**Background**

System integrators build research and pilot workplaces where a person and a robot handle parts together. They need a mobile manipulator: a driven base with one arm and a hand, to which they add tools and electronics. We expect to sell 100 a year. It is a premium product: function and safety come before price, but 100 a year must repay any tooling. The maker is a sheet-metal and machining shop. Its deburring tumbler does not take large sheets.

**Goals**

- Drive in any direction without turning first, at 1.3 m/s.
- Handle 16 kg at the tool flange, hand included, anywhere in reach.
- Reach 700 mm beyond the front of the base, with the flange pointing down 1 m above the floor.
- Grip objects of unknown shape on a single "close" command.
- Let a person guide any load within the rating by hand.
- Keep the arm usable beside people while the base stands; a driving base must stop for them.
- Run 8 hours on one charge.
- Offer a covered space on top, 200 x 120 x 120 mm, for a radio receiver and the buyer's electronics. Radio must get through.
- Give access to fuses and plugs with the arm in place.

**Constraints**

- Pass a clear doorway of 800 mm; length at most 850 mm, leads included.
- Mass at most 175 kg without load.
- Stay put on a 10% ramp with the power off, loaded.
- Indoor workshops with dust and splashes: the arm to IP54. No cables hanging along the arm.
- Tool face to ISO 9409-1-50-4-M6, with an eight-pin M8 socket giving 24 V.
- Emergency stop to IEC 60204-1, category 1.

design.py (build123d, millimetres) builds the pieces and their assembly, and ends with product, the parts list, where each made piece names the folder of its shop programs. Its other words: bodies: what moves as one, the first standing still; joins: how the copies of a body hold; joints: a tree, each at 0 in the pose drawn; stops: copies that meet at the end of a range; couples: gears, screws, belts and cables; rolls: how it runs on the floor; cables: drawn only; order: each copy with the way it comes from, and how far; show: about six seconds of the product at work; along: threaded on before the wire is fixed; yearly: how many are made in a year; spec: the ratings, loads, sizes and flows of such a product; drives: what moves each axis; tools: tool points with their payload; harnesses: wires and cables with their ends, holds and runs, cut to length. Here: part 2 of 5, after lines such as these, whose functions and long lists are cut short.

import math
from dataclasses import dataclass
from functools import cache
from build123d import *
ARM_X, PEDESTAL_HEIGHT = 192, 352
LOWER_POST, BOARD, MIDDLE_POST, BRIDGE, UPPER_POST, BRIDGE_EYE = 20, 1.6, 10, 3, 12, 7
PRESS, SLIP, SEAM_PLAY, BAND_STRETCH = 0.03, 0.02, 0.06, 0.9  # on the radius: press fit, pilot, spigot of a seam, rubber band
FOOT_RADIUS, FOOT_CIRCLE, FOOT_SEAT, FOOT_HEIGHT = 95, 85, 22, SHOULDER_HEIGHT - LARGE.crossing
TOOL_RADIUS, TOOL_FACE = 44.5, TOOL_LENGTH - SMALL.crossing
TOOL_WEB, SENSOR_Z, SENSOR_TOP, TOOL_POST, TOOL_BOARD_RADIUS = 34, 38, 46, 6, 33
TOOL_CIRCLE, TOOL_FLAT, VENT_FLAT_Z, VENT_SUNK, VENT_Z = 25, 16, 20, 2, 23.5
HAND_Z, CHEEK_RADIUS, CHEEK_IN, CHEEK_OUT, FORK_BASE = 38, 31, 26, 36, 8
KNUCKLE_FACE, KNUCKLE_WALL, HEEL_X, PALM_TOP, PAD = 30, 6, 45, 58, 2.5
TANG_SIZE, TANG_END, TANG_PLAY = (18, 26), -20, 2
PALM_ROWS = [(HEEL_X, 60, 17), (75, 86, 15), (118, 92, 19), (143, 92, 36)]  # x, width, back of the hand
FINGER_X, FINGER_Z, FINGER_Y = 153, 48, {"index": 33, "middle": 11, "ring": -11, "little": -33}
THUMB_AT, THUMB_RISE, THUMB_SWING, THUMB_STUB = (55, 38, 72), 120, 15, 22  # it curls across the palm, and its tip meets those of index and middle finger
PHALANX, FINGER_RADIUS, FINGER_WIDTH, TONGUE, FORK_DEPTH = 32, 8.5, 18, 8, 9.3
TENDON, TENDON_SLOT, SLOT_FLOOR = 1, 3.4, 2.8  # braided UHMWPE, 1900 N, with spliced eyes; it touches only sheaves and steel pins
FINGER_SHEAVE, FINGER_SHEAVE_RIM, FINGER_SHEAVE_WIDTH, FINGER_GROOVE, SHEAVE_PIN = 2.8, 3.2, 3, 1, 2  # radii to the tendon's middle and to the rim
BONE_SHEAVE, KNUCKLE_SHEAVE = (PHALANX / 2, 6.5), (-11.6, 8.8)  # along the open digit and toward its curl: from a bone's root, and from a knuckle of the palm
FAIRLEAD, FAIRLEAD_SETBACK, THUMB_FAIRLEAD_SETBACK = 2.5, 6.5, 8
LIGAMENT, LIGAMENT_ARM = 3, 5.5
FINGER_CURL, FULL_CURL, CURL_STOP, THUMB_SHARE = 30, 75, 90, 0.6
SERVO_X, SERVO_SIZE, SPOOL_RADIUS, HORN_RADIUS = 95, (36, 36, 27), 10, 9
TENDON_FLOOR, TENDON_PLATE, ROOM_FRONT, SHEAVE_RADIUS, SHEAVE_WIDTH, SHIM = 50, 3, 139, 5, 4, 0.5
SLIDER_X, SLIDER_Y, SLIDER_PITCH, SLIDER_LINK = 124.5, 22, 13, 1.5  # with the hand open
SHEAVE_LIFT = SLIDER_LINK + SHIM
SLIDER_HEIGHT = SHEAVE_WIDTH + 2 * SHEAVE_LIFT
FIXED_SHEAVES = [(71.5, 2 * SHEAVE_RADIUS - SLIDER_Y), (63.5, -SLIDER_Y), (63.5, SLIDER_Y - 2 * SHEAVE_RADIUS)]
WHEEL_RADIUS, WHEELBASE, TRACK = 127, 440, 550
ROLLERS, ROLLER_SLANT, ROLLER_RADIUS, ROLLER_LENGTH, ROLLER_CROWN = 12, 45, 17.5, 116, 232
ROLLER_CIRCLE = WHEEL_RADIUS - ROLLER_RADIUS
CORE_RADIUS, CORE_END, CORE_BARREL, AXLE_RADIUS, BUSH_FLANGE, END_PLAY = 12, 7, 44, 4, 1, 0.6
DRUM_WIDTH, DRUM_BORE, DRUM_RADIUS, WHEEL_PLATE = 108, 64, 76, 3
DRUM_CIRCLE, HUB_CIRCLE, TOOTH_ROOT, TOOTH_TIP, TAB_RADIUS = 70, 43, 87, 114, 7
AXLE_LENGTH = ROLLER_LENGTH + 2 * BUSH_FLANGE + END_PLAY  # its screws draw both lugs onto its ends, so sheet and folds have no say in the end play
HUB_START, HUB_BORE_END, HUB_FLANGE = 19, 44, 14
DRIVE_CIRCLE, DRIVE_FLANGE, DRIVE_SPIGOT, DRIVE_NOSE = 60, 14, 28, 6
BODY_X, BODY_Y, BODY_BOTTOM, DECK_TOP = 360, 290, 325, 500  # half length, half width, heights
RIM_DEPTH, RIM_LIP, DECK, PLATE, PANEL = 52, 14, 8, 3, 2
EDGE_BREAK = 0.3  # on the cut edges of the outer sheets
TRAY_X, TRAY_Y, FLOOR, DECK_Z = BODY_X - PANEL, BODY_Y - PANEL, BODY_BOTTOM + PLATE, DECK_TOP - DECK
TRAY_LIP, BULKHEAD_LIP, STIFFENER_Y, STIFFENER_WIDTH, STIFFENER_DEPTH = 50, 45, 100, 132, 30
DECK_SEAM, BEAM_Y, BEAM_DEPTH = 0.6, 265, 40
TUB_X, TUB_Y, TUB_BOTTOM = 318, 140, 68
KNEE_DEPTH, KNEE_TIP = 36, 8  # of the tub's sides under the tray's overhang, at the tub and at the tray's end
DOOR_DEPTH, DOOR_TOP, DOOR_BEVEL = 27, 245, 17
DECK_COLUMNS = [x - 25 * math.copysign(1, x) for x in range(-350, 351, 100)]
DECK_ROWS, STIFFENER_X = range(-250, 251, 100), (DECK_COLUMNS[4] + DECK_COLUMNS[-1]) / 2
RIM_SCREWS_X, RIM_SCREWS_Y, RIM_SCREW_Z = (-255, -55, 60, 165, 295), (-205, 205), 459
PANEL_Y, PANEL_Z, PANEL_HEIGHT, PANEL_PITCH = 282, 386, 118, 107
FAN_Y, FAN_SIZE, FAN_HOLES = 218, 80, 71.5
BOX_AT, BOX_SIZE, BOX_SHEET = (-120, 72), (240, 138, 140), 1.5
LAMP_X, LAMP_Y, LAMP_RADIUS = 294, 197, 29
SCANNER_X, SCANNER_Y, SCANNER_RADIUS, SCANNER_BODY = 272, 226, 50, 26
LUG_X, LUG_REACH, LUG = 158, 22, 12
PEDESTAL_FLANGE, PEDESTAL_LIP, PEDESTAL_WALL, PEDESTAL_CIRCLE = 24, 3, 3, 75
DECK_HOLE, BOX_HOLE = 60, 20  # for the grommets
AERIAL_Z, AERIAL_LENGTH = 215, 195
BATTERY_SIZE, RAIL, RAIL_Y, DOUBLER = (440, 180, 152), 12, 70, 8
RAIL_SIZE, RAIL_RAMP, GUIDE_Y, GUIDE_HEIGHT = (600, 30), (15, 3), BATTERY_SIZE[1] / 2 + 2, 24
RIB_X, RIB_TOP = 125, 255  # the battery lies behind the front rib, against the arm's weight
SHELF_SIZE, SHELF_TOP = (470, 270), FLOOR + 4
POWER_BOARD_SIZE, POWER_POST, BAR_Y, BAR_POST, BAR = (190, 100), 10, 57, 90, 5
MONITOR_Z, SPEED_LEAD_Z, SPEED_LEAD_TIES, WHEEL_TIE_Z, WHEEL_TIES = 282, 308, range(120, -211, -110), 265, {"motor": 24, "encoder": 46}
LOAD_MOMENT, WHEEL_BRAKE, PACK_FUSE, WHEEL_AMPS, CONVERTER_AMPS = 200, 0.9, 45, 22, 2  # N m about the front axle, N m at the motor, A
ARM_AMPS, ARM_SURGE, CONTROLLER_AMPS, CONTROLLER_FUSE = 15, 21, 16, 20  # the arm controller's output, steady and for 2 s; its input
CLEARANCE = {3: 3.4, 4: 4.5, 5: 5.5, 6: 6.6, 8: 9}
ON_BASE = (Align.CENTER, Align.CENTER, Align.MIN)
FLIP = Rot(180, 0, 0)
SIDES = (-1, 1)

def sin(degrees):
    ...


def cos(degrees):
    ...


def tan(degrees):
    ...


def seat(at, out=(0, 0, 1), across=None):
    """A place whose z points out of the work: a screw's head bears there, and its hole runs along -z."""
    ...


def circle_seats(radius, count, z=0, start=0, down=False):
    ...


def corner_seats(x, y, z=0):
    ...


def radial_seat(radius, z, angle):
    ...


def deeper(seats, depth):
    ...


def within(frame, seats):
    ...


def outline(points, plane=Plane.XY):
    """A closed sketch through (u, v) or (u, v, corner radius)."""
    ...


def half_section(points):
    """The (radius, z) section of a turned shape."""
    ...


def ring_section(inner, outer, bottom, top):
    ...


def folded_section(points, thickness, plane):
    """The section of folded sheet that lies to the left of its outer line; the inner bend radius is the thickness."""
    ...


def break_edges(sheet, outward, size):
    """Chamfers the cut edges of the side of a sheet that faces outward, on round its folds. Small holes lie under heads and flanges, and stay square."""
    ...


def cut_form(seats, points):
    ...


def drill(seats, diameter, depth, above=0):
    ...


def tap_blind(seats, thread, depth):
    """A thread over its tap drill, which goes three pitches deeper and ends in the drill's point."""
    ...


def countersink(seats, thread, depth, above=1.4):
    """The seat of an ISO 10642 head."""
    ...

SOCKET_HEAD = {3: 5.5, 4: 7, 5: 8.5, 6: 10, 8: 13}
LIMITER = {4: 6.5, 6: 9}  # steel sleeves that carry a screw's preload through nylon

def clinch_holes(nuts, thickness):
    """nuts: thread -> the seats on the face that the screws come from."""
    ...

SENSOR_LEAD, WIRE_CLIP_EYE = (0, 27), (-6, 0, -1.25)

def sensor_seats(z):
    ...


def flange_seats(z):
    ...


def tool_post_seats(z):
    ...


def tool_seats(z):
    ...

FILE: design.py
def make_tool_flange():
    """ISO 9409-1-50-4-M6: spigot 63 h8, recess 31.5 H7, dowel hole 6 H7."""
    shoulder = TOOL_FACE - 6.5
    with BuildPart() as flange:
        revolve(half_section([(12.5, SENSOR_TOP), (TOOL_RADIUS, SENSOR_TOP), (TOOL_RADIUS, shoulder - 1.5), (TOOL_RADIUS - 1.5, shoulder), (31.5, shoulder),
                              (31.5, TOOL_FACE - 0.5), (31, TOOL_FACE), (16.25, TOOL_FACE), (15.75, TOOL_FACE - 0.5), (15.75, shoulder), (12, shoulder),
                              (12, SENSOR_TOP + 0.5)]), Axis.Z)
        countersink(flange_seats(shoulder), 4, 7, above=0.5)
        drill(tool_seats(TOOL_FACE) + [Pos(TOOL_CIRCLE, 0, TOOL_FACE)], 6, TOOL_FACE - SENSOR_TOP)
    return flange.part


def make_force_sensor():
    with BuildPart() as sensor:
        revolve(ring_section(0, 40.5, SENSOR_Z, SENSOR_TOP), Axis.Z)
        revolve(ring_section(0, 12 - SLIP, SENSOR_Z - 3, SENSOR_TOP + 3), Axis.Z)
        drill(sensor_seats(SENSOR_Z) + flange_seats(SENSOR_TOP), 4, 7.5)
    return sensor.part


def make_tool_board():
    with BuildPart() as board:
        Cylinder(TOOL_BOARD_RADIUS, BOARD, align=ON_BASE)
        drill(within(FLIP, tool_post_seats(-BOARD)), 3.2, BOARD)
        drill([Pos(SENSOR_LEAD[0], -SENSOR_LEAD[1], BOARD)], 7, BOARD)
    return board.part


def make_wire_clip():
    x, _, z = WIRE_CLIP_EYE
    with BuildPart() as clip:
        with BuildSketch(Plane.XZ):
            add(outline([(x, 0), (3.5, 0), (3.5, 1), (x, 1)]))
            with Locations((x, z)):
                Circle(1 - z)
                Circle(-z, mode=Mode.SUBTRACT)
        extrude(amount=3.5, both=True)
        drill([Pos(0, 0, 1)], CLEARANCE[3], 1)
    return clip.part


def make_tool_socket():
    with BuildPart() as socket:
        revolve(half_section([(0, -6), (4, -6), (4, 0), (7, 0), (7, 2, 0.5), (4, 2), (4, 9), (3, 9), (3, 2), (0, 2)]), Axis.Z)
    return socket.part


# ================================================================ hand
TENDON_Z, SERVO_TOP = FINGER_Z + KNUCKLE_SHEAVE[1] - FINGER_SHEAVE, TENDON_FLOOR - TENDON_PLATE
THUMB_SHEAVE = ((TENDON_Z + FINGER_SHEAVE - THUMB_AT[2] + KNUCKLE_SHEAVE[1] * cos(THUMB_RISE)) / sin(THUMB_RISE), KNUCKLE_SHEAVE[1])  # level with those of the fingers
TIP_ANCHOR = (BONE_SHEAVE[0], BONE_SHEAVE[1] - FINGER_SHEAVE)


def tendon_stroke(curl, palm_sheave):
    """What a digit's three knuckles give up of their tendon: the spans between the sheaves shorten, and the wraps grow."""
    beyond, before = Vector(BONE_SHEAVE), Vector(BONE_SHEAVE) - Vector(PHALANX, 0)
    return sum((beyond - sheave).length - (beyond.rotate(Axis.Z, curl) - sheave).length - FINGER_SHEAVE * math.radians(curl) for sheave in (Vector(palm_sheave), before, before))


def across(spot, y=0):
    """A place on a pin that crosses a digit."""
    return seat((spot[0], y, spot[1]), (0, 1, 0))


SLIDER_STROKE = round(tendon_stroke(FULL_CURL, KNUCKLE_SHEAVE), 1)
SPOOL_TURN = round(math.degrees((4 * SLIDER_STROKE + tendon_stroke(THUMB_SHARE * FULL_CURL, THUMB_SHEAVE)) / (SPOOL_RADIUS + TENDON / 2)), -1)  # from the open hand to a fist
BUFFER_SEATS = [seat((HEEL_X, 18 * sy, HAND_Z + 12 * sz), (-1, 0, 0)) for sy in SIDES for sz in SIDES]
KNUCKLE_SEATS = deeper(BUFFER_SEATS, KNUCKLE_FACE - KNUCKLE_WALL - HEEL_X)
CHEEK_SEATS = [seat((10 * sx, sy * (CHEEK_OUT - 3), HAND_Z), (0, sy, 0)) for sx in SIDES for sy in SIDES]
PAD_SEATS, PAD_WELLS = [Pos(105, 35 * sy, PALM_TOP + PAD) for sy in SIDES], [Pos(x, 0, PALM_TOP - 3) for x in (65, 130)]
THUMB_PLACE = Pos(THUMB_AT) * Rot(0, 0, -THUMB_SWING) * Rot(0, -THUMB_RISE, 0) * FLIP
KNUCKLES = {**{name: Pos(FINGER_X, y, FINGER_Z) for name, y in FINGER_Y.items()}, "thumb": THUMB_PLACE}  # x along the open finger, z the way it curls
PALM_SHEAVES = {name: knuckle * across(THUMB_SHEAVE if name == "thumb" else KNUCKLE_SHEAVE) for name, knuckle in KNUCKLES.items()}
INLETS = {name: Pos(sheave.position.X, sheave.position.Y, TENDON_Z) * Rot(0, 0, 180 - THUMB_SWING if name == "thumb" else 0)
          for name, sheave in PALM_SHEAVES.items()}  # under each of them, with x along the tendon as it comes from its slider
LEAD_INS = {name: inlet * Pos(-(THUMB_FAIRLEAD_SETBACK if name == "thumb" else FAIRLEAD_SETBACK), 0, 0) for name, inlet in INLETS.items()}
FAIRLEAD_SEATS = [LEAD_INS[name] * Pos(0, side * (FAIRLEAD + TENDON) / 2, TENDON_FLOOR - TENDON_Z)
                  for name, side in (("index", -1), ("middle", 1), ("ring", -1), ("little", 1), ("thumb", 1))]  # polished pins that line the tendons up with the sheaves
SERVO_SEATS = [Pos(SERVO_X + 15 * sx, 0, TENDON_FLOOR) for sx in SIDES]
SHEAVE_SEATS = [Pos(*at, TENDON_FLOOR) for at in FIXED_SHEAVES]
SPOOL_PLACE, SPOOL_SEATS = Pos(SERVO_X, 0, TENDON_FLOOR + 0.4), circle_seats(5.5, 3, 6)


def make_wrist_fork():
    with BuildPart() as fork:
        with BuildSketch(Plane.XZ):
            with Locations((0, HAND_Z)):
                Circle(CHEEK_RADIUS)
            Rectangle(2 * CHEEK_RADIUS - 6, HAND_Z, align=(Align.CENTER, Align.MIN))
        extrude(amount=CHEEK_OUT, both=True)
        with Locations((0, 0, FORK_BASE)):
            Box(80, 2 * CHEEK_IN, 80, align=ON_BASE, mode=Mode.SUBTRACT)
        revolve(half_section([(0, -4), (14.8, -4), (15.6, -3.2), (15.6, 0), (0, 0)]), Axis.Z)
        with Locations((TOOL_CIRCLE, 0, 0)):
            Cylinder(6, FORK_BASE, align=ON_BASE)
        drill([Pos(TOOL_CIRCLE, 0, FORK_BASE)], 6.1, FORK_BASE)  # the dowel of ISO 9409-1-50-4-M6
        cut_form([seat((0, sy * CHEEK_OUT, HAND_Z), (0, sy, 0)) for sy in SIDES], [(21, 0), (26, 0), (26, -4), (21, -4)])
        with BuildSketch(*[Plane((0, sy * CHEEK_OUT, HAND_Z), (1, 0, 0), (0, -1, 0)) for sy in SIDES]):  # a kidney pocket and two pin holes in each cheek
            SlotArc(Edge.make_circle(18, start_angle=25, end_angle=65), 8)
            with PolarLocations(17, 2, -60, 50):
                Circle(1.5)
        extrude(amount=4, both=True, mode=Mode.SUBTRACT)
        drill(tool_seats(FORK_BASE), LIMITER[6] + 0.2, FORK_BASE)
        drill(CHEEK_SEATS, CLEARANCE[4], 7)
        drill(CHEEK_SEATS, 8.5, 0, above=3)
    return fork.part


def tang_section(play=0):
    """The palm's tang reaches into the wrist knuckle, and takes the load off the rubber buffers once the hand has tilted 5 degrees."""
    with BuildSketch(Plane.YZ.offset(HEEL_X)) as section:
        with Locations((0, HAND_Z)):
            RectangleRounded(TANG_SIZE[0] + 2 * play, TANG_SIZE[1] + 2 * play, 3 + play)
    return section.sketch


def make_wrist_knuckle():
    with BuildPart() as knuckle:
        extrude(outline([(-26, HAND_Z - 21, 8), (KNUCKLE_FACE, HAND_Z - 21), (KNUCKLE_FACE, HAND_Z + 34, 3), (-26, HAND_Z + 34, 16)], Plane.XZ), CHEEK_IN, both=True)
        drill(KNUCKLE_SEATS, LIMITER[4] + 0.2, KNUCKLE_WALL)
        drill(KNUCKLE_SEATS, 10, 0, above=60)
        with Locations((4, 0, FORK_BASE)):  # a keel that stands on the fork
            Box(44, 20, HAND_Z - 21 - FORK_BASE, align=ON_BASE)
        extrude(tang_section(TANG_PLAY), -80, mode=Mode.SUBTRACT)
        drill(deeper(CHEEK_SEATS, 7), 3.1, 11)
    return knuckle.part


def make_wrist_buffer():
    with BuildPart() as buffer:
        revolve(half_section([(0, -8), (2, -8), (2, 0), (7.5, 0), (7.5, 2), (6, 7.5, 10), (7.5, 13), (7.5, 15), (2, 15), (2, 8), (0, 8)]), Axis.Z)
    return buffer.part


def tendon_room(z, play=0):
    with BuildSketch(Plane.XY.offset(z)) as room:
        add(outline([(57, -29, 6), (105, -30), (ROOM_FRONT, -35, 1), (ROOM_FRONT, 35, 1), (105, 30), (77, 35, 1), (77, 19, 2), (57, 19, 6)]))
        if play:
            offset(amount=-play)
    return room.sketch


def cut_ligament_way(place, start, length, well):
    """The bore of a rubber ligament, and the well from the back in which its crimped bead lies."""
    drill([place * seat((start, 0, -LIGAMENT_ARM), (-1, 0, 0))], LIGAMENT + 0.3, length)
    drill([place * seat((well, 0, -LIGAMENT_ARM), (0, 0, -1))], 5.5, 3, above=16)


def cut_sheave_slots():
    """Room for each sheave of the palm, and for its tendon from the fairlead to the knuckle."""
    with Locations(*[lead_in * Pos(2.7, 0, -2) for lead_in in LEAD_INS.values()]):
        Box(11.5, TENDON_SLOT, 10, align=(Align.MIN, Align.CENTER, Align.MIN), mode=Mode.SUBTRACT)


def make_palm():
    ball = THUMB_PLACE * Pos(-THUMB_STUB, 0, 0) * Rot(-90, 0, 0)
    with BuildPart() as palm:
        for x, width, back in PALM_ROWS:
            with BuildSketch(Plane.YZ.offset(x)):
                with Locations((0, (back + PALM_TOP) / 2)):
                    RectangleRounded(width, PALM_TOP - back, 8)
        loft()
        extrude(tang_section(), TANG_END - HEEL_X)
        with BuildSketch(Plane.XZ):  # knuckle row
            SlotCenterPoint((FINGER_X - 8, FINGER_Z), (FINGER_X, FINGER_Z), 2 * FINGER_RADIUS)
        extrude(amount=42, both=True)
        with BuildSketch(Plane(ball)):  # root of the thumb
            SlotCenterPoint((THUMB_STUB / 2 - 4, 0), (THUMB_STUB, 0), 2 * FINGER_RADIUS)
        extrude(amount=FINGER_WIDTH / 2, both=True)
        with Locations(PALM_SHEAVES["thumb"]):
            Cylinder(FINGER_SHEAVE_RIM + 0.3, FINGER_WIDTH)
        front, top = FINGER_X - FORK_DEPTH, PALM_TOP + PAD  # a ridge carries the rod of the fingers' sheaves
        extrude(outline([(ROOM_FRONT, TENDON_Z), (front, TENDON_Z), (front, top, 2), (ROOM_FRONT, top)], Plane.XZ), 40, both=True)
        with Locations(*KNUCKLES.values()):
            Box(2 * FORK_DEPTH, TONGUE + 0.6, 19, mode=Mode.SUBTRACT)
        drill([seat((FINGER_X, 50, FINGER_Z), (0, 1, 0)), THUMB_PLACE * seat((0, 10, 0), (0, 1, 0))], 3.1, 100)
        for knuckle in KNUCKLES.values():
            cut_ligament_way(knuckle, -PHALANX / 2, PHALANX / 2, -PHALANX / 2)
        extrude(tendon_room(SERVO_TOP), PALM_TOP - SERVO_TOP + 1, mode=Mode.SUBTRACT)
        with Locations((SERVO_X, 0, SERVO_TOP - SERVO_SIZE[2] / 2)):  # the servo's pocket takes its torque
            Box(*(size + 0.6 for size in SERVO_SIZE), mode=Mode.SUBTRACT)
        cut_sheave_slots()
        with Locations(THUMB_PLACE * Pos(THUMB_SHEAVE[0] / 2, 0, SLOT_FLOOR + 1)):
            Box(-THUMB_SHEAVE[0], TENDON_SLOT, 8, align=ON_BASE, mode=Mode.SUBTRACT)
        drill([PALM_SHEAVES["middle"]], SHEAVE_PIN + 0.1, 60, above=60)
        drill([PALM_SHEAVES["thumb"] * FLIP], SHEAVE_PIN + 0.1, 8, above=20)
        drill([seat((TANG_END, 0, HAND_Z), (-1, 0, 0))], 7, SERVO_X - TANG_END)
        drill(BUFFER_SEATS, 5, 10)
        drill(PAD_SEATS + PAD_WELLS, 2.3, 15)
        drill(SHEAVE_SEATS, 4, TENDON_PLATE + 2)
    return palm.part


def make_palm_pad():
    """Its underside holds the tendon plate down, and has the tracks of the two sliders."""
    front, headroom = ROOM_FRONT - 0.3, SLIDER_HEIGHT + 0.5
    pocket, pocket_top = SHEAVE_RADIUS + 1.7, SHEAVE_LIFT + SHEAVE_WIDTH + SHIM
    with BuildPart() as pad:
        extrude(outline([(55, -28, 6), (85, -37), (105, -39), (front, -39, 2), (front, 39, 2), (105, 39), (78.5, 37, 2), (74.5, 21, 3), (55, 21, 6)], Plane.XY.offset(PALM_TOP)), PAD)
        extrude(tendon_room(PALM_TOP, 0.3), -PAD)
        with Locations(*[(well.position.X, 0, TENDON_FLOOR) for well in PAD_WELLS]):
            Cylinder(4.2, PALM_TOP - TENDON_FLOOR, align=ON_BASE)
        with BuildSketch(Plane.XY.offset(TENDON_FLOOR)):
            with Locations(*[(SLIDER_X - SLIDER_STROKE / 2, sy * SLIDER_Y) for sy in SIDES]):
                SlotOverall(SLIDER_STROKE + SLIDER_PITCH + 2 * SHEAVE_RADIUS + 2, 2 * SHEAVE_RADIUS + 2.6)
        extrude(amount=headroom, mode=Mode.SUBTRACT)
        drill([Pos(SERVO_X, 0, PALM_TOP)], 2 * SPOOL_RADIUS + 4, PAD)
        drill(SHEAVE_SEATS, 7, 0, above=headroom)
        drill(SHEAVE_SEATS[:1], 2 * pocket, 0, above=pocket_top)
        with BuildSketch(Plane.XY.offset(TENDON_FLOOR)):  # the pockets of the two corner sheaves are open to both edges
            with Locations(*[(x - pocket, y + math.copysign(pocket, y)) for x, y in FIXED_SHEAVES[1:]]):
                RectangleRounded(4 * pocket, 4 * pocket, pocket)
        extrude(amount=pocket_top, mode=Mode.SUBTRACT)
        drill(FAIRLEAD_SEATS, FAIRLEAD + 0.4, 0, above=headroom - 1)
        cut_sheave_slots()
        drill(PAD_SEATS + PAD_WELLS, CLEARANCE[3], 6)
        drill(PAD_WELLS, 6, 0, above=6)
    return pad.part


def make_tendon_plate():
    """It carries servo, fixed sheaves and fairleads, and its front edge passes the pull of all tendons to the palm."""
    with BuildPart() as plate:
        extrude(tendon_room(SERVO_TOP, 0.2), TENDON_PLATE)
        drill([SPOOL_PLACE], 2 * HORN_RADIUS + 1, 4)
        drill(SERVO_SEATS + PAD_WELLS, CLEARANCE[3], 10)
        drill(SHEAVE_SEATS, 3, TENDON_PLATE)
        drill(FAIRLEAD_SEATS, FAIRLEAD, TENDON_PLATE)
    return plate.part


def slider_pins(z):
    return [Pos(sx * SLIDER_PITCH / 2, 0, z) for sx in SIDES]


def make_slider_link():
    with BuildPart() as link:
        with BuildSketch():
            SlotCenterToCenter(SLIDER_PITCH, 2 * SHEAVE_RADIUS + 2)
        extrude(amount=SLIDER_LINK)
        drill(slider_pins(SLIDER_LINK), 3, SLIDER_LINK)
    return link.part


def make_sheave():
    """The outer ring of a V-groove bearing, as wide as the inner."""
    root, rim, middle = SHEAVE_RADIUS - 0.8, SHEAVE_RADIUS + 1, SHEAVE_WIDTH / 2
    with BuildPart() as sheave:
        revolve(half_section([(2.65, 0), (rim, 0), (rim, 0.5), (root, middle), (rim, SHEAVE_WIDTH - 0.5), (rim, SHEAVE_WIDTH), (2.65, SHEAVE_WIDTH)]), Axis.Z)
    return sheave.part


def make_finger_sheave():
    with BuildPart() as sheave:
        Cylinder(FINGER_SHEAVE_RIM, FINGER_SHEAVE_WIDTH)
        Torus(FINGER_SHEAVE - TENDON / 2 + FINGER_GROOVE, FINGER_GROOVE, mode=Mode.SUBTRACT)
        Hole(SHEAVE_PIN / 2 + 0.05)
    return sheave.part


def phalanx(forked):
    """A tongue at its root, and a fork or a round tip at its end. The tendon runs in an open slot on the palm's side, under a sheave or to a pin, and the ligament behind."""
    with BuildPart() as bone:
        with BuildSketch(Plane.XZ) as side:
            SlotCenterPoint((PHALANX / 2, 0), (PHALANX, 0), 2 * FINGER_RADIUS)
            if forked:  # a pad keeps what is held off the sheave
                with Locations(BONE_SHEAVE):
                    Circle(FINGER_SHEAVE_RIM + 0.4)
                fillet(side.vertices().sort_by_distance((*BONE_SHEAVE, 0))[:2], 3)
        extrude(amount=FINGER_WIDTH / 2, both=True)
        fillet(bone.edges().filter_by(Plane.XZ), 2.5 if forked else 4.5)
        with Locations(*[(0, sy * (TONGUE + 10) / 2, 0) for sy in SIDES]):
            Box(2 * FORK_DEPTH, 10, 20, mode=Mode.SUBTRACT)
        groove, half, stop = LIGAMENT_ARM - LIGAMENT / 2, TENDON_SLOT / 2, FORK_DEPTH - 0.05  # the ligament lies round the tongue
        cut_form([Rot(90, 0, 0)], [(groove, -half), (FORK_DEPTH + 1.7, -half), (FORK_DEPTH + 1.7, half), (groove, half)])
        heel, chin = [(0, 0), (-stop, 0), (-stop, -FINGER_RADIUS, 1.5), (0, -FINGER_RADIUS)], [(1, 7), (10, 7), (8, stop), (3, stop)]
        for sy in SIDES:  # the heel meets the bottom of the fork when the knuckle is straight, and the chin at a right angle
            for corners in (heel, chin):
                extrude(outline(corners, Plane.XZ.offset(sy * half)), sy * (TONGUE / 2 - half))
        drill([seat((0, 10, 0), (0, 1, 0))], 3.3, 20)
        with Locations((0, 0, SLOT_FLOOR)):
            Box(2 * (PHALANX if forked else TIP_ANCHOR[0]), TENDON_SLOT, 10, align=ON_BASE, mode=Mode.SUBTRACT)
        drill([across(BONE_SHEAVE if forked else TIP_ANCHOR, 10)], SHEAVE_PIN + 0.1, 20)
        cut_ligament_way(Pos(), FORK_DEPTH - 3, PHALANX if forked else 10, PHALANX / 2)
        if forked:
            with Locations((PHALANX, 0, 0)):
                Box(2 * FORK_DEPTH, TONGUE + 0.6, 20, mode=Mode.SUBTRACT)
            drill([seat((PHALANX, 10, 0), (0, 1, 0))], 3.1, 20)
        else:
            drill([across(TIP_ANCHOR, half)], SHEAVE_PIN + 3 * TENDON, TENDON_SLOT)  # room for the tendon's eye
    return bone.part


def make_phalanx():
    return phalanx(forked=True)


def make_fingertip():
    return phalanx(forked=False)


def make_grip_servo():
    with BuildPart() as servo:
        with Locations((SERVO_X, 0, SERVO_TOP - SERVO_SIZE[2] / 2)):
            Box(*SERVO_SIZE)
        drill(deeper(SERVO_SEATS, TENDON_PLATE), 3, 6)
        drill([SPOOL_PLACE], 2 * HORN_RADIUS + 0.1, 12.1)
    return servo.part


def make_grip_shaft():
    with BuildPart() as shaft:
        revolve(ring_section(0, HORN_RADIUS, -12, 0), Axis.Z)
        drill(SPOOL_SEATS, 3, 12)
    return shaft.part


def make_tendon_spool():
    rim = SPOOL_RADIUS + 1.5
    with BuildPart() as spool:
        revolve(half_section([(0, 0), (rim, 0), (rim, 1), (SPOOL_RADIUS, 1), (SPOOL_RADIUS, 5), (rim, 5), (rim, 6), (2, 6), (2, 1.5), (0, 1.5)]), Axis.Z)
        countersink(SPOOL_SEATS, 3, 6, above=0.1)
        drill([radial_seat(rim, 3, 180)], 1.5, rim)  # the tendon is knotted in the middle well, behind a turn and a half that never leave the drum
    return spool.part


# ================================================================ wheels: z is the axle, pointing away from the tub
TAB_OFFSET = AXLE_LENGTH / 2 * sin(ROLLER_SLANT)
TAB_REACH = (DRUM_WIDTH / 2 - TAB_OFFSET) / sin(ROLLER_SLANT)
BEND_Y = TAB_OFFSET - TAB_REACH * cos(ROLLER_SLANT)
DRIVE_FACE = TUB_Y - TRACK / 2


def roller_place(hand, k):
    return Rot(0, 0, 360 * k / ROLLERS) * Pos(ROLLER_CIRCLE, 0, 0) * Rot(-hand * ROLLER_SLANT, 0, 0)


def drum_seats(z, down=False):
    return circle_seats(DRUM_CIRCLE, ROLLERS, z, 15, down)


def hub_seats(z):
    return circle_seats(HUB_CIRCLE, 6, z)


def drive_seats(z):
    return [Rot(0, 0, angle) * Pos(DRIVE_CIRCLE, 0, z) for angle in (0, 45, 135, 180, 225, 315)]


def wheel_tab():
    """The lug that one tooth folds inward, square to its roller's axle."""
    setback, face = WHEEL_PLATE * tan(ROLLER_SLANT / 2), DRUM_WIDTH / 2
    root, inner, outer = setback - TAB_REACH, TOOTH_ROOT - ROLLER_CIRCLE, TOOTH_TIP - ROLLER_CIRCLE
    with BuildPart() as tab:
        revolve(outline([(TOOTH_ROOT, face), (TOOTH_TIP, face), (TOOTH_TIP, face + WHEEL_PLATE), (TOOTH_ROOT, face + WHEEL_PLATE)], Plane.XZ.offset(setback - BEND_Y)),
                Axis((0, BEND_Y - setback, face - WHEEL_PLATE), (-1, 0, 0)), ROLLER_SLANT)
        with BuildSketch(Plane(roller_place(1, 0) * Pos(0, 0, AXLE_LENGTH / 2))):
            with BuildLine():
                nose = CenterArc((0, 0), TAB_RADIUS, -12, 142)
                Polyline(nose @ 1, (inner, root + 8), (inner, root), (outer, root), nose @ 0)
            make_face()
            Circle(5.3 / 2, mode=Mode.SUBTRACT)  # ISO 273 close fit for M5
        extrude(amount=WHEEL_PLATE)
    return tab.part


def wheel_plate(hand, outer):
    tangent, teeth = BEND_Y - WHEEL_PLATE * tan(ROLLER_SLANT / 2), []
    relief = TOOTH_ROOT - WHEEL_PLATE
    for k in range(ROLLERS):
        for corner in ((TOOTH_TIP, tangent - 1.5), (TOOTH_TIP, tangent), (TOOTH_ROOT, tangent), (TOOTH_ROOT, tangent - 2), (relief, tangent - 2)):
            teeth.append(tuple(Vector(corner).rotate(Axis.Z, 360 * k / ROLLERS))[:2])
    top, tab = DRUM_WIDTH / 2 + WHEEL_PLATE, wheel_tab()
    with BuildPart() as plate:
        extrude(outline(teeth, Plane.XY.offset(DRUM_WIDTH / 2)), WHEEL_PLATE)
        with PolarLocations(0, ROLLERS):
            add(tab)
        for k, place in enumerate(drum_seats(top)):  # every fourth screw is a close fit, and centres the plate on the drum
            drill([place], CLEARANCE[5] if k % 4 else 5.1, WHEEL_PLATE)
        if outer:
            drill(hub_seats(top), CLEARANCE[6], WHEEL_PLATE)
        else:
            drill([Pos(0, 0, top)], 2 * DRUM_BORE + 1, WHEEL_PLATE)
        if hand < 0:
            mirror(about=Plane.XZ, mode=Mode.REPLACE)
    return plate.part


def make_outer_plate_right_hand():
    return wheel_plate(1, outer=True)


def make_inner_plate_right_hand():
    return wheel_plate(1, outer=False)


def make_outer_plate_left_hand():
    return wheel_plate(-1, outer=True)


def make_inner_plate_left_hand():
    return wheel_plate(-1, outer=False)

def make_wheel_drum():
    """The outer end of its bore centres the wheel on the hub's flange."""
    face, relief, pilot_end = DRUM_WIDTH / 2, DRUM_BORE + 0.5, DRUM_WIDTH / 2 - HUB_FLANGE
    with BuildPart() as drum:
        revolve(half_section([(relief + 0.5, -face), (DRUM_RADIUS - 0.5, -face), (DRUM_RADIUS, 0.5 - face), (DRUM_RADIUS, face - 0.5), (DRUM_RADIUS - 0.5, face),
                              (DRUM_BORE + 0.5, face), (DRUM_BORE, face - 0.5), (DRUM_BORE, pilot_end), (relief, pilot_end - 2), (relief, 0.5 - face)]), Axis.Z)
        tap_blind(drum_seats(DRUM_WIDTH / 2) + drum_seats(-DRUM_WIDTH / 2, down=True), 5, 11)
    return drum.part


def make_wheel_hub():
    """Bore 25 H7 with a DIN 6885 keyway 8 wide."""
    face, pilot = DRUM_WIDTH / 2, DRUM_BORE - SEAM_PLAY
    with BuildPart() as hub:
        revolve(half_section([(13, HUB_START), (24, HUB_START), (25, HUB_START + 1), (25, face - HUB_FLANGE, 4), (pilot, face - HUB_FLANGE), (pilot, face - 1), (pilot - 1, face),
                              (18, face), (18, HUB_BORE_END), (12.5, HUB_BORE_END), (12.5, HUB_START + 0.5)]), Axis.Z)
        Box(15.8, 8, HUB_BORE_END, align=(Align.MIN, Align.CENTER, Align.MIN), mode=Mode.SUBTRACT)
        drill(hub_seats(face), 6, HUB_FLANGE)
    return hub.part


def core_outline():
    """The core is crowned too, so that its coat is nearly even."""
    half = ROLLER_LENGTH / 2 - 1
    return [(CORE_END, half), (CORE_RADIUS, CORE_BARREL / 2), (CORE_RADIUS, -CORE_BARREL / 2), (CORE_END, -half)]


def tyre_section():
    end, half = ROLLER_RADIUS - ROLLER_CROWN + math.sqrt(ROLLER_CROWN**2 - (ROLLER_LENGTH / 2 - 1) ** 2), ROLLER_LENGTH / 2 - 1
    with BuildSketch(Plane.XZ) as section:
        with BuildLine():
            Polyline((end, half), *core_outline(), (end, -half))
            ThreePointArc((end, -half), (ROLLER_RADIUS, 0), (end, half))
        make_face()
    return section.sketch


def make_roller_tyre():
    with BuildPart() as tyre:
        revolve(tyre_section(), Axis.Z)
    return tyre.part


def make_roller_core():
    bore, half = AXLE_RADIUS + 1, ROLLER_LENGTH / 2
    with BuildPart() as core:
        revolve(half_section([(bore, half - 0.3), (bore + 0.3, half), (CORE_END, half), *core_outline(), (CORE_END, -half), (bore + 0.3, -half), (bore, 0.3 - half)]), Axis.Z)
    return core.part


def make_roller_axle():
    with BuildPart() as axle:
        Cylinder(AXLE_RADIUS, AXLE_LENGTH)
        chamfer(axle.edges().filter_by(GeomType.CIRCLE), 0.3)
        tap_blind([Pos(0, 0, AXLE_LENGTH / 2), FLIP * Pos(0, 0, AXLE_LENGTH / 2)], 5, 10)
    return axle.part


def make_roller_bush():
    bore, outer = AXLE_RADIUS + 0.03, AXLE_RADIUS + 1.02  # as much press as the thin end of the core bears
    with BuildPart() as bush:
        revolve(half_section([(bore, -8.5), (outer, -8.5), (outer, 0), (7.5, 0), (7.5, BUSH_FLANGE), (bore, BUSH_FLANGE)]), Axis.Z)
    return bush.part


def make_wheel_drive():
    """Motor, brake, encoder and planetary gear in one case, which reaches into the wheel's drum; the leads leave through the end of its spigot."""
    back, spigot = DRIVE_FACE - DRIVE_NOSE, DRIVE_SPIGOT - 0.15
    with BuildPart() as drive:
        revolve(half_section([(0, back), (spigot - 1, back), (spigot, back + 1), (spigot, DRIVE_FACE), (70, DRIVE_FACE), (70, DRIVE_FACE + 16, 2), (62, DRIVE_FACE + 16),
                              (62, DRIVE_FACE + 66, 3), (56, DRIVE_FACE + 66), (56, HUB_START - 4, 4), (16.05, HUB_START - 4), (16.05, HUB_START - 30), (0, HUB_START - 30)]), Axis.Z)
        drill(drive_seats(DRIVE_FACE + DRIVE_FLANGE), CLEARANCE[8], DRIVE_FLANGE)
        drill(drive_seats(DRIVE_FACE + DRIVE_FLANGE), SOCKET_HEAD[8] + 2, 0, above=HUB_START - DRIVE_FACE)  # flutes for the screws and their key
    return drive.part


def make_drive_key():
    with BuildPart() as key:
        with BuildSketch(Plane.YZ.offset(8.5)):
            with Locations((0, (HUB_START + HUB_BORE_END) / 2)):
                SlotOverall(20, 8, rotation=90)
        extrude(amount=7)
    return key.part


def make_drive_shaft():
    end = HUB_BORE_END - 0.5
    with BuildPart() as shaft:
        revolve(half_section([(0, HUB_START - 29.9), (16, HUB_START - 29.9), (16, HUB_START), (12.49, HUB_START), (12.49, end - 0.8), (11.7, end), (0, end)]), Axis.Z)
        add(make_drive_key(), mode=Mode.SUBTRACT)
        drill([Pos(0, 0, end)], 8, 20)
    return shaft.part


# ================================================================ base
@dataclass(frozen=True)
class BoxedUnit:
    """A bought unit on two feet, with its sockets: name -> (plug, x, y) on top, or (plug, y, z, side) on an end"""
    sold_as: str
    size: tuple
    grams: float
    finish: str
    places: tuple
    sockets: dict

    def seats(self):
        rows = (-35, 15) if self.size[1] > 130 else (0,)
        return [Pos(sx * (self.size[0] / 2 + 7), y, 2) for sx in SIDES for y in rows]

    def mouth(self, name):
        _, a, b, *side = self.sockets[name]
        return seat((side[0] * (self.size[0] / 2 + 2), a, b), (side[0], 0, 0)) if side else Pos(a, b, self.size[2] + 2)


PLUG_SIZE = {"XT30": (10.2, 5.2, 6), "XT60": (15.5, 8.2, 8), "XT90": (21, 10, 10), "MR30": (11.7, 5.5, 6), "RJ45": (13.5, 13, 13), "USB-A": (16, 8, 12), "SB50": (35.5, 16, 15),
             "Micro-Fit 2x1": (6.9, 6.9, 6), "Micro-Fit 2x2": (6.9, 6.9, 6), "Mini-Fit 2x3": (13.8, 9.6, 9), "Mini-Fit 2x4": (18, 9.6, 9),
             "Micro-Fit 2x3": (9.9, 6.9, 6), "Micro-Fit 2x4": (12.9, 6.9, 6), "JST XH 3": (9.8, 5.7, 5), "JST XH 6": (17.3, 5.7, 5), "SMA": (8, 8, 4)}
HALF_TURN = Rot(0, 0, 180)
UNITS = {
    "Wheel amplifier": BoxedUnit("brushless servo amplifier 48 V 15 A with CAN, BiSS-C, quick stop, two-channel safe torque off, inrush limiter and brake output",
                                 (100, 58, 26), 380, "#23408e paint", [Pos(sx * 160, sy * 96, SHELF_TOP) * (Pos() if sx > 0 else HALF_TURN) for sx in SIDES for sy in SIDES],
                                 {"power": ("XT30", -36, 0), "can in": ("JST XH 6", -14, 0), "can out": ("JST XH 6", 10, 0), "encoder": ("Micro-Fit 2x3", 36, 0),
                                  "motor": ("Mini-Fit 2x3", 0, 16, 1)}),
    "Converter 24 V": BoxedUnit("DC/DC converter 48 V to 24 V 120 W", (110, 56, 28), 400, "aluminium", [Pos(0, 97, SHELF_TOP)], {"power": ("Micro-Fit 2x2", 0, 0)}),
    "Converter 12 V": BoxedUnit("DC/DC converter 48 V to 12 V 100 W", (110, 56, 28), 400, "aluminium", [Pos(0, -97, SHELF_TOP)], {"power": ("Micro-Fit 2x2", 0, 0)}),
    "Contactor": BoxedUnit("twin safety contactor 48 V 60 A with mirror contacts, coils 24 V", (56, 60, 40), 420, "black plastic", [Pos(-165, 0, SHELF_TOP)],
                           {"main": ("XT90", 0, 14), "coil": ("Micro-Fit 2x3", 0, -14)}),
    "Inertial sensor": BoxedUnit("inertial measurement unit, USB 5 V", (44, 36, 18), 60, "orange plastic", [Pos(165, 0, SHELF_TOP)], {"usb": ("USB-A", 0, 0)}),
    "Arm controller": BoxedUnit(f"DC arm control box 48 V 600 W with safety inputs and outputs, safe load-moment limit set to {LOAD_MOMENT} N m, brake chopper, "
                                f"and on its output a slow {ARM_AMPS} A electronic fuse that passes {ARM_SURGE} A for 2 s",
                                (380, 136, 120), 4300, "aluminium", [Pos(35, 209, FLOOR)],
                                {"power": ("XT60", -52, 70, -1), "stop": ("Micro-Fit 2x4", -30, 95, -1), "lan": ("RJ45", -55, 40, 1), "arm": ("Mini-Fit 2x4", -45, 80, 1)}),
    "Computer": BoxedUnit("fanless computer 12 V 45 W with CAN", (170, 120, 42), 1400, "dark grey paint", [Pos(95, -205, FLOOR)],
                          {"power": ("Micro-Fit 2x1", -72, 30), "router": ("RJ45", -48, 30), "can": ("JST XH 3", -22, 30), "port": ("USB-A", 0, 30),
                           "imu": ("USB-A", 23, 30), "camera": ("USB-A", 46, 30), "arm": ("RJ45", 70, 30)}),
    "Router": BoxedUnit("wireless router 12 V 6 W", (96, 90, 28), 300, "grey paint", [Pos(-80, -200, FLOOR)],
                        {"power": ("Micro-Fit 2x1", -36, 22), "aerial": ("SMA", -20, 22), "rear": ("RJ45", -2, 22), "lan": ("RJ45", 17, 22), "front": ("RJ45", 36, 22)}),
    "Safety relay": BoxedUnit("programmable two-channel safety relay 24 V with CAN, and pulse-tested, delayed outputs limited to 1 A", (100, 70, 36), 320, "yellow plastic", [Pos(-215, -190, FLOOR)],
                              {"reset": ("Micro-Fit 2x1", -42, 16), "rear": ("Micro-Fit 2x4", -27, 16), "arm": ("Micro-Fit 2x4", -10, 16), "coil": ("Micro-Fit 2x3", 6, 16),
                               "power": ("Micro-Fit 2x4", 22, 16), "front": ("Micro-Fit 2x4", 39, 16),
                               "button": ("Micro-Fit 2x2", -40, -14), "monitor": ("Micro-Fit 2x2", -18, -14), "radio": ("Micro-Fit 2x2", 14, -14), "drives": ("JST XH 6", 36, -14)}),
    "Speed monitor": BoxedUnit("safe speed monitor 24 V for four sin/cos encoders, a module of the safety relay", (100, 60, 28), 220, "yellow plastic", [seat((PLATE - TUB_X, 0, MONITOR_Z), (1, 0, 0))],
                               {"rear right": ("Micro-Fit 2x3", -38, -18), "rear left": ("Micro-Fit 2x3", 38, -18), "front right": ("Micro-Fit 2x3", 18, 16, -1),
                                "front left": ("Micro-Fit 2x3", 18, 16, 1), "relay": ("Micro-Fit 2x2", -38, 14)}),
}
ENDS = (Pos(), HALF_TURN)  # the right side and the front; the left side and the rear
WHEELS = {f"{end} {side}": (sx, sy) for end, sx in (("rear", -1), ("front", 1)) for side, sy in (("right", -1), ("left", 1))}
PANEL_FACE = seat((BODY_X, 0, PANEL_Z), (1, 0, 0))
PANEL_SEATS = within(PANEL_FACE, [Pos((k - 2.5) * PANEL_PITCH, 48 * sz, 0) for k in range(6) for sz in SIDES])
FAN_PLACES = within(PANEL_FACE, [Pos(sy * FAN_Y, 0, 0) for sy in SIDES])
FAN_SEATS = corner_seats(FAN_HOLES / 2, FAN_HOLES / 2)
LATCH_PLACES = within(PANEL_FACE, [Pos(sy * 155, 21, 0) for sy in SIDES])
REAR_FITTINGS = {name: 58 * (k - 2.5) for k, name in enumerate(("Stop button", "Reset button", "Main switch", "Radio stop", "Service port", "Charge socket"))}  # across the rear panel
FITTING_SEATS = [Pos(sx * 22, 0, 3) for sx in SIDES]
SIDE_RIM_SEATS = [seat((x, -BODY_Y, RIM_SCREW_Z), (0, -1, 0)) for x in RIM_SCREWS_X]
END_RIM_SEATS = [seat((BODY_X, y, RIM_SCREW_Z), (1, 0, 0)) for y in RIM_SCREWS_Y]
BULKHEAD_SEATS = [seat((TRAY_X - 16, sy * TRAY_Y, z), (0, sy, 0)) for sy in SIDES for z in (343, 432)]
BEAM_SEATS = [Pos(0, sy * DECK_ROWS[-1], DECK_Z) for sy in SIDES]
NAME_PLATE_PLACE = seat((0, -TRAY_Y, DECK_TOP - RIM_DEPTH - 1), (0, -1, 0))
NAME_PLATE_SEATS = [Pos(sx * x, y, 1.5) for x, y in ((76, -8), (53, -66)) for sx in SIDES]
DOOR_FACE = seat((TUB_X + DOOR_DEPTH, 0, 0), (1, 0, 0))
DOOR_SEATS = within(DOOR_FACE, [Pos(sy * 112, 165, 0) for sy in SIDES])
GAUGE_PLACE, BADGE_PLACE = DOOR_FACE * Pos(0, 190, 0), DOOR_FACE * Pos(0, 120, 0)
BADGE_SEATS = [Pos(sx * 52, 0, 1.5) for sx in SIDES]
BATTERY_Z = TUB_BOTTOM + PLATE + RAIL
BATTERY_FACE, BATTERY_TABS = seat((RIB_X + 3, 0, 0), (1, 0, 0)), (110, 205)
BATTERY_SEATS = within(BATTERY_FACE, [Pos(sy * (BATTERY_SIZE[1] / 2 + 10), z, 0) for sy in SIDES for z in BATTERY_TABS])
BATTERY_SOCKET = BATTERY_FACE * Pos(45, BATTERY_Z + 110, 2)
RAIL_PLACES = [Pos(0, sy * RAIL_Y, TUB_BOTTOM + PLATE) for sy in SIDES]
RAIL_SEATS = [Pos(x, 0, RAIL - 5) for x in (-260, 0, 260)]
AERIAL_PLACE = seat((5, -TUB_Y, AERIAL_Z), (0, -1, 0))
SCANNER_PLACE = Pos(SCANNER_X, -SCANNER_Y, FLOOR)
SCANNER_SOCKET, LAMP_SOCKET, PANEL_SOCKET = Pos(-30, 0, SCANNER_BODY + 2), Pos(0, 0, -18) * FLIP, Pos(0, 0, 6)
SCANNER_SEATS = [Pos(-62, 14, 3), Pos(14, 62, 3)]
CAMERA_SEATS = [Pos(300, sy * 60, FLOOR + PANEL) for sy in SIDES]
CAMERA_BACK = [seat((326, sy * 60, PANEL_Z), (-1, 0, 0)) for sy in SIDES]
CAMERA_EARS = within(PANEL_FACE, [Pos(sy * 95, 0, 0) for sy in SIDES])
SHELF_SEATS = corner_seats(85, 126, SHELF_TOP)
POWER_BOARD_SEATS = [Pos(x, sy * (POWER_BOARD_SIZE[1] / 2 - 5), 0) for x in (5 - POWER_BOARD_SIZE[0] / 2, 0, POWER_BOARD_SIZE[0] / 2 - 5) for sy in SIDES]
BAR_SEATS = corner_seats(225, BAR_Y, SHELF_TOP)
BOX_PLACE = Pos(*BOX_AT, DECK_TOP)
BOX_SEATS = [seat((sx * 50, 12 - BOX_SIZE[1] / 2, -DECK), (0, 0, -1)) for sx in SIDES]
BOX_OUTLET = seat((-BOX_SIZE[0] / 2, 0, 18), (-1, 0, 0))
BOX_SCREWS = [BOX_PLACE * end * place for end in ENDS for place in BOX_SEATS]
HATCH_PLACE = seat((BOX_SIZE[0] / 2 - 40, -BOX_SIZE[1] / 2, 40), (0, -1, 0))
RECEIVER = BoxedUnit("motion-capture radio receiver, USB 5 V", (100, 80, 36), 200, "orange plastic", [BOX_PLACE * Pos(20, 0, 0)], {"usb": ("USB-A", 0, 18, -1)})
PEDESTAL_PLACE = Pos(ARM_X, 0, DECK_TOP)
LAMP_PLACES = [end * Pos(LAMP_X, LAMP_Y, DECK_TOP) for end in ENDS]
TIE_MOUNTS = {  # what each is stuck to, and its place; the cable lies along x
    **{f"{corner} {lead}": (f"Tub {corner.split()[1]} side-1", seat((sx * (WHEELBASE / 2 + out), sy * (TUB_Y - PLATE), WHEEL_TIE_Z), (0, -sy, 0), (0, 0, 1)))
       for corner, (sx, sy) in WHEELS.items() for lead, out in WHEEL_TIES.items()},
    **{f"front {side} speed {k}": (f"Tub {side} side-1", seat((x, sy * (TUB_Y - PLATE), SPEED_LEAD_Z), (0, -sy, 0)))
       for side, sy in zip(("right", "left"), SIDES) for k, x in enumerate(SPEED_LEAD_TIES)},
    **{f"battery lead {k}": ("Tub left side-1", seat((70 - 100 * k, TUB_Y - PLATE, 285), (0, -1, 0))) for k in range(3)},
    "aerial lead": ("Tub right side-1", seat((-120, PLATE - TUB_Y, 270), (0, 1, 0))),
    **{f"fan lead {k}": ("Front panel-1", seat((TRAY_X, sy * 128, PANEL_Z), (-1, 0, 0))) for k, sy in enumerate(SIDES)}}


def wheel_place(sx, sy):
    return seat((sx * WHEELBASE / 2, sy * TRACK / 2, WHEEL_RADIUS), (0, sy, 0))


def pedestal_seats(z):
    return circle_seats(PEDESTAL_CIRCLE, 6, z, down=True)


def deck_seats():
    """The grid of deck screws, less those that the pedestal and the box stand on."""
    def covered(x, y):
        return math.hypot(x - ARM_X, y) < FOOT_RADIUS + 6 or (abs(x - BOX_AT[0]) < BOX_SIZE[0] / 2 and abs(y - BOX_AT[1]) < BOX_SIZE[1] / 2)
    return [Pos(x, y, DECK_TOP) for y in DECK_ROWS for x in DECK_COLUMNS if not covered(x, y)]


def unit_seats(z):
    """Where the units that stand at this height are screwed down."""
    return deeper([place * s for unit in UNITS.values() for place in unit.places if place.position.Z == z for s in unit.seats()], 2)


CLINCHED = {  # the nuts that are pressed into each sheet: thread -> seats on the face that the screws come from
    "Tub": {4: deeper([rail * s for rail in RAIL_PLACES for s in RAIL_SEATS], RAIL - 5) + unit_seats(MONITOR_Z), 5: deeper(DOOR_SEATS, DOOR_DEPTH)},
    "Tub right side": {4: deeper(within(AERIAL_PLACE, FITTING_SEATS), 3)},
    "Tub rib": {5: deeper(BATTERY_SEATS, 3)},
    "Tray": {4: unit_seats(FLOOR) + deeper(SHELF_SEATS, SHELF_TOP - FLOOR) + deeper(CAMERA_SEATS, PANEL) + deeper([end * SCANNER_PLACE * s for end in ENDS for s in SCANNER_SEATS], 3)
             + deeper([end * NAME_PLATE_PLACE * s for end in ENDS for s in NAME_PLATE_SEATS], 1.5),
             5: [Pos(x, sy * DECK_ROWS[-1], DECK_Z) for x in DECK_COLUMNS[:3] + DECK_COLUMNS[5:] for sy in SIDES] + deeper([end * s for end in ENDS for s in SIDE_RIM_SEATS], PANEL)},
    "Bulkhead": {4: deeper(PANEL_SEATS, PANEL) + deeper(BULKHEAD_SEATS, PLATE),
                 5: deeper(END_RIM_SEATS, PANEL) + [Pos(DECK_COLUMNS[-1], y, DECK_Z - PLATE) for y in DECK_ROWS[1:-1]]},
    "Battery door": {4: deeper(within(BADGE_PLACE, BADGE_SEATS), 1.5)},
    "Deck stiffener": {5: corner_seats(DECK_COLUMNS[-2] - STIFFENER_X, 50, DECK_Z)},
    "Cross beam": {4: deeper(BEAM_SEATS, PLATE), 5: [Pos(x, y, DECK_Z - PLATE) for x in DECK_COLUMNS[3:5] for y in DECK_ROWS]},
    "Rear panel": {4: deeper([PANEL_FACE * Pos(-y, 0, 0) * s for y in REAR_FITTINGS.values() for s in FITTING_SEATS], 3)},
    **dict.fromkeys(("Box right side", "Box left side"), {3: deeper(BOX_SEATS, DECK)}),
}


def make_tub():
    """Rear wall, floor and front wall in one; the battery slides in at the front."""
    with BuildPart() as tub:
        extrude(folded_section([(-TUB_X, BODY_BOTTOM), (-TUB_X, TUB_BOTTOM), (TUB_X, TUB_BOTTOM), (TUB_X, BODY_BOTTOM)], PLATE, Plane.XZ), TUB_Y - PLATE, both=True)
        with BuildSketch(Plane.YZ.offset(TUB_X)):
            with Locations((0, BATTERY_Z + BATTERY_SIZE[2] / 2)):
                RectangleRounded(2 * GUIDE_Y - 1, BATTERY_SIZE[2] + 4, 3)
            with Locations(*[(0, z) for z in BATTERY_TABS]):
                RectangleRounded(BATTERY_SIZE[1] + 39, 30, 3)
        extrude(amount=-PLATE, mode=Mode.SUBTRACT)
        clinch_holes(CLINCHED["Tub"], PLATE)
    return tub.part


def make_tub_rib():
    """A portal beside each axle: it ties the sides together against the wheels' leverage"""
    floor, jamb, lintel = TUB_BOTTOM + PLATE, GUIDE_Y + 1, BATTERY_Z + BATTERY_SIZE[2] + 4
    notch = [(jamb, floor + GUIDE_HEIGHT + 0.5), (GUIDE_Y + PLATE, floor + GUIDE_HEIGHT + 0.5), (GUIDE_Y + PLATE, floor)]
    half = [(jamb, lintel, 5), *notch, (TUB_Y - PLATE, floor, 5), (TUB_Y - PLATE, RIB_TOP)]
    with BuildPart() as rib:
        extrude(outline(half + [(-y, *rest) for y, *rest in half[::-1]], Plane.YZ.offset(RIB_X)), -PLATE)
        clinch_holes(CLINCHED["Tub rib"], PLATE)
    return rib.part


def make_battery_guide():
    """Leads the battery from the opening past both ribs"""
    floor, rear, front = TUB_BOTTOM + PLATE, -RIB_X - 15, TUB_X - 2 * PLATE - 1
    with BuildPart() as guide:
        extrude(outline([(rear, floor), (front, floor), (front, floor + GUIDE_HEIGHT, 3), (rear, floor + GUIDE_HEIGHT, 3)], Plane.XZ), PLATE / 2, both=True)
    return guide.part


def tub_side(sy, edge_break):
    """A knee at each end reaches under the bulkhead, and takes the load of deck and arm off the tray's floor"""
    axles = [wheel_place(sx, sy) for sx in SIDES]
    half = [(TUB_X, TUB_BOTTOM, 2 * PLATE), (TUB_X, BODY_BOTTOM - KNEE_DEPTH, 2 * PLATE), (TRAY_X, BODY_BOTTOM - KNEE_TIP, PLATE), (TRAY_X, BODY_BOTTOM)]
    with BuildPart() as side:
        extrude(outline(half + [(-x, *rest) for x, *rest in half[::-1]], Plane.XZ.offset(sy * (PLATE / 2 - TUB_Y))), PLATE / 2, both=True)
        drill([axle * Pos(0, 0, DRIVE_FACE) for axle in axles], 2 * DRIVE_SPIGOT, PLATE)
        drill([axle * s for axle in axles for s in drive_seats(DRIVE_FACE)], CLEARANCE[8], PLATE)
        if sy < 0:
            drill([AERIAL_PLACE], 14, PLATE)
            clinch_holes(CLINCHED["Tub right side"], PLATE)
        for face in SIDES:  # both faces, as the knees stand free
            break_edges(side, (0, face, 0), edge_break)
    return side.part


def make_tub_right_side(edge_break=EDGE_BREAK):
    return tub_side(-1, edge_break)


def make_tub_left_side(edge_break=EDGE_BREAK):
    return tub_side(1, edge_break)


def make_drive_doubler():
    with BuildPart() as doubler:
        with BuildSketch():
            RectangleRounded(150, 106, 10)
            Circle(DRIVE_SPIGOT, mode=Mode.SUBTRACT)
        extrude(amount=DOUBLER)
        drill(drive_seats(DOUBLER), 8, DOUBLER)
    return doubler.part


def make_tray(edge_break=EDGE_BREAK):
    lip = TRAY_Y - TRAY_LIP
    with BuildPart() as tray:
        extrude(folded_section([(-lip, DECK_Z), (-TRAY_Y, DECK_Z), (-TRAY_Y, BODY_BOTTOM), (TRAY_Y, BODY_BOTTOM), (TRAY_Y, DECK_Z), (lip, DECK_Z)], PLATE, Plane.YZ),
                TRAY_X, both=True)
        with BuildSketch(Plane.XY.offset(BODY_BOTTOM)):
            RectangleRounded(570, 226, 15)
        extrude(amount=PLATE, mode=Mode.SUBTRACT)
        drill([end * SCANNER_PLACE for end in ENDS], 2 * SCANNER_RADIUS + 1, PLATE)
        clinch_holes(CLINCHED["Tray"], PLATE)
        drill([end * s for end in ENDS for s in BULKHEAD_SEATS], CLEARANCE[4], PLATE)
        drill(corner_seats(DECK_COLUMNS[4], DECK_ROWS[-1], DECK_Z), CLEARANCE[5], PLATE)
        countersink(BEAM_SEATS, 4, PLATE)
        break_edges(tray, (0, 0, -1), edge_break)
    return tray.part


def make_bulkhead():
    """Closes an end of the tray and carries the stiffeners on its lip."""
    half, top, wing = TRAY_Y - PLATE, DECK_Z - PLATE, TRAY_X - 24
    with BuildPart() as bulkhead:
        extrude(folded_section([(wing, -half), (TRAY_X, -half), (TRAY_X, half), (wing, half)], PLATE, Plane.XY.offset(FLOOR + 4)), top - FLOOR - 14)
        extrude(folded_section([(TRAY_X, FLOOR), (TRAY_X, top), (TRAY_X - BULKHEAD_LIP, top)], PLATE, Plane.XZ), TRAY_Y - TRAY_LIP - 3, both=True)
        with BuildSketch(Plane(PANEL_FACE)):
            RectangleRounded(2 * FAN_Y + FAN_SIZE + 4, FAN_SIZE + 3, 3)
        extrude(amount=-PANEL - PLATE, mode=Mode.SUBTRACT)
        clinch_holes(CLINCHED["Bulkhead"], PLATE)
    return bulkhead.part


def make_cross_beam():
    """Hangs under the tray's lips, and carries the stiffeners at the seam of the deck."""
    top = DECK_Z - PLATE
    with BuildPart() as beam:
        extrude(folded_section([(BULKHEAD_LIP, top - BEAM_DEPTH), (BULKHEAD_LIP, top), (-BULKHEAD_LIP, top), (-BULKHEAD_LIP, top - BEAM_DEPTH)], PLATE, Plane.XZ), BEAM_Y, both=True)
        clinch_holes(CLINCHED["Cross beam"], PLATE)
    return beam.part


def make_deck_stiffener():
    half, foot, reach = STIFFENER_WIDTH / 2, DECK_Z - STIFFENER_DEPTH, DECK_COLUMNS[-1] - STIFFENER_X
    with BuildPart() as channel:
        extrude(folded_section([(half, foot), (half, DECK_Z), (-half, DECK_Z), (-half, foot)], PLATE, Plane.YZ), STIFFENER_X - BULKHEAD_LIP - 3, both=True)
        with Locations((0, 0, DECK_Z - PLATE)):
            Box(2 * reach + 30, STIFFENER_WIDTH - 5 * PLATE, PLATE, align=ON_BASE)
        clinch_holes(CLINCHED["Deck stiffener"], PLATE)
        drill(corner_seats(reach, 50, DECK_Z), CLEARANCE[5], PLATE)
        heads = [p.position for p in within(PEDESTAL_PLACE, pedestal_seats(0)) + BOX_SCREWS]
        drill([Pos(p.X - math.copysign(STIFFENER_X, p.X), p.Y - math.copysign(STIFFENER_Y, p.Y), DECK_Z) for p in heads if abs(p.Y) > STIFFENER_Y - half], 15, PLATE)
    return channel.part


def make_lifting_lug():
    with BuildPart() as lug:
        extrude(outline([(-22, 0), (-13, -LUG_REACH - 13, 10), (13, -LUG_REACH - 13, 10), (22, 0)]), LUG)
        drill([Pos(0, -LUG_REACH, LUG)], 8, LUG)
    return lug.part


def make_eye_bolt():
    """DIN 580 M8."""
    with BuildPart() as eye:
        revolve(half_section([(0, -13), (4, -13), (4, 0), (10, 0), (10, 3), (6, 7), (0, 7)]), Axis.Z)
        with Locations(Pos(0, 0, 19) * Rot(0, 90, 0)):
            Torus(14, 4)
    return eye.part


def make_side_rim(edge_break=EDGE_BREAK):
    with BuildPart() as rim:
        extrude(folded_section([(RIM_LIP - BODY_Y, DECK_TOP), (-BODY_Y, DECK_TOP), (-BODY_Y, DECK_TOP - RIM_DEPTH)], PANEL, Plane.YZ), BODY_X, both=True)
        drill(SIDE_RIM_SEATS, CLEARANCE[5], PANEL)
        for sy in SIDES:  # both sides, as its ends stand free at the corners
            break_edges(rim, (0, sy, 0), edge_break)
    return rim.part


def make_end_rim(edge_break=EDGE_BREAK):
    with BuildPart() as rim:
        extrude(folded_section([(BODY_X, DECK_TOP - RIM_DEPTH), (BODY_X, DECK_TOP), (BODY_X - RIM_LIP, DECK_TOP)], PANEL, Plane.XZ), BODY_Y - RIM_LIP - 0.3, both=True)
        with Locations((BODY_X - PANEL / 2, 0, DECK_TOP - RIM_DEPTH)):
            Box(PANEL, 2 * TRAY_Y - 0.6, RIM_DEPTH - 2.5 * PANEL, align=ON_BASE)
        drill(END_RIM_SEATS, CLEARANCE[5], PANEL)
        break_edges(rim, (1, 0, 0), edge_break)
    return rim.part


def deck_half(sx):
    length = BODY_X - RIM_LIP - 0.5 - DECK_SEAM / 2
    with BuildPart() as deck:
        with BuildSketch(Plane.XY.offset(DECK_Z)):
            with Locations((sx * (length + DECK_SEAM) / 2, 0)):
                RectangleRounded(length, 2 * (BODY_Y - RIM_LIP) - 1, 2)
        extrude(amount=DECK)
        drill(deck_seats(), CLEARANCE[5], DECK)
        drill(LAMP_PLACES, 20.5, DECK)
    return deck.part


def make_deck(edge_break=EDGE_BREAK):
    with BuildPart() as deck:
        add(deck_half(1))
        drill(within(PEDESTAL_PLACE, pedestal_seats(-DECK)), CLEARANCE[8], DECK)
        drill([PEDESTAL_PLACE], DECK_HOLE, DECK)
        break_edges(deck, (0, 0, 1), edge_break)
    return deck.part


def make_deck_lid(edge_break=EDGE_BREAK):
    """The rear half of the deck: it comes off for the fuses and plugs, while the arm stays on."""
    with BuildPart() as lid:
        add(deck_half(-1))
        drill(BOX_SCREWS, CLEARANCE[3], DECK)
        drill(deeper(within(RECEIVER.places[0], RECEIVER.seats()), 2), 4, DECK)
        break_edges(lid, (0, 0, 1), edge_break)
    return lid.part


def panel_blank():
    with BuildSketch(Plane(PANEL_FACE)) as blank:
        RectangleRounded(2 * PANEL_Y, PANEL_HEIGHT, 3)
    return blank.sketch


def make_front_panel(edge_break=EDGE_BREAK):
    with BuildPart() as panel:
        extrude(panel_blank(), -PANEL)
        with BuildSketch(Plane(PANEL_FACE)):
            RectangleRounded(167, 32, 5)
        extrude(amount=-PANEL, mode=Mode.SUBTRACT)
        drill(FAN_PLACES, FAN_SIZE - 4, PANEL)
        drill(LATCH_PLACES, 16.3, PANEL)
        drill(PANEL_SEATS + CAMERA_EARS + [fan * s for fan in FAN_PLACES for s in FAN_SEATS], CLEARANCE[4], PANEL)
        break_edges(panel, (1, 0, 0), edge_break)
    return panel.part


def make_rear_panel(edge_break=EDGE_BREAK):
    """Switches, sockets and the air inlets"""
    fittings = [PANEL_FACE * Pos(-y, 0, 0) for y in REAR_FITTINGS.values()]
    with BuildPart() as panel:
        extrude(panel_blank(), -PANEL)
        with BuildSketch(*[Plane(place) for place in FAN_PLACES]):
            with GridLocations(0, 10, 1, 8):
                SlotOverall(76, 5)
        extrude(amount=-PANEL, mode=Mode.SUBTRACT)
        drill(fittings, 30.5, PANEL)
        clinch_holes(CLINCHED["Rear panel"], PANEL)
        drill(PANEL_SEATS, CLEARANCE[4], PANEL)
        break_edges(panel, (1, 0, 0), edge_break)
    return panel.part


def make_name_plate():
    with BuildPart() as plate:
        extrude(outline([(-90, 0, 2), (-58, -80, 3), (58, -80, 3), (90, 0, 2)]), 1.5)
        drill(NAME_PLATE_SEATS, CLEARANCE[4], 1.5)
    return plate.part
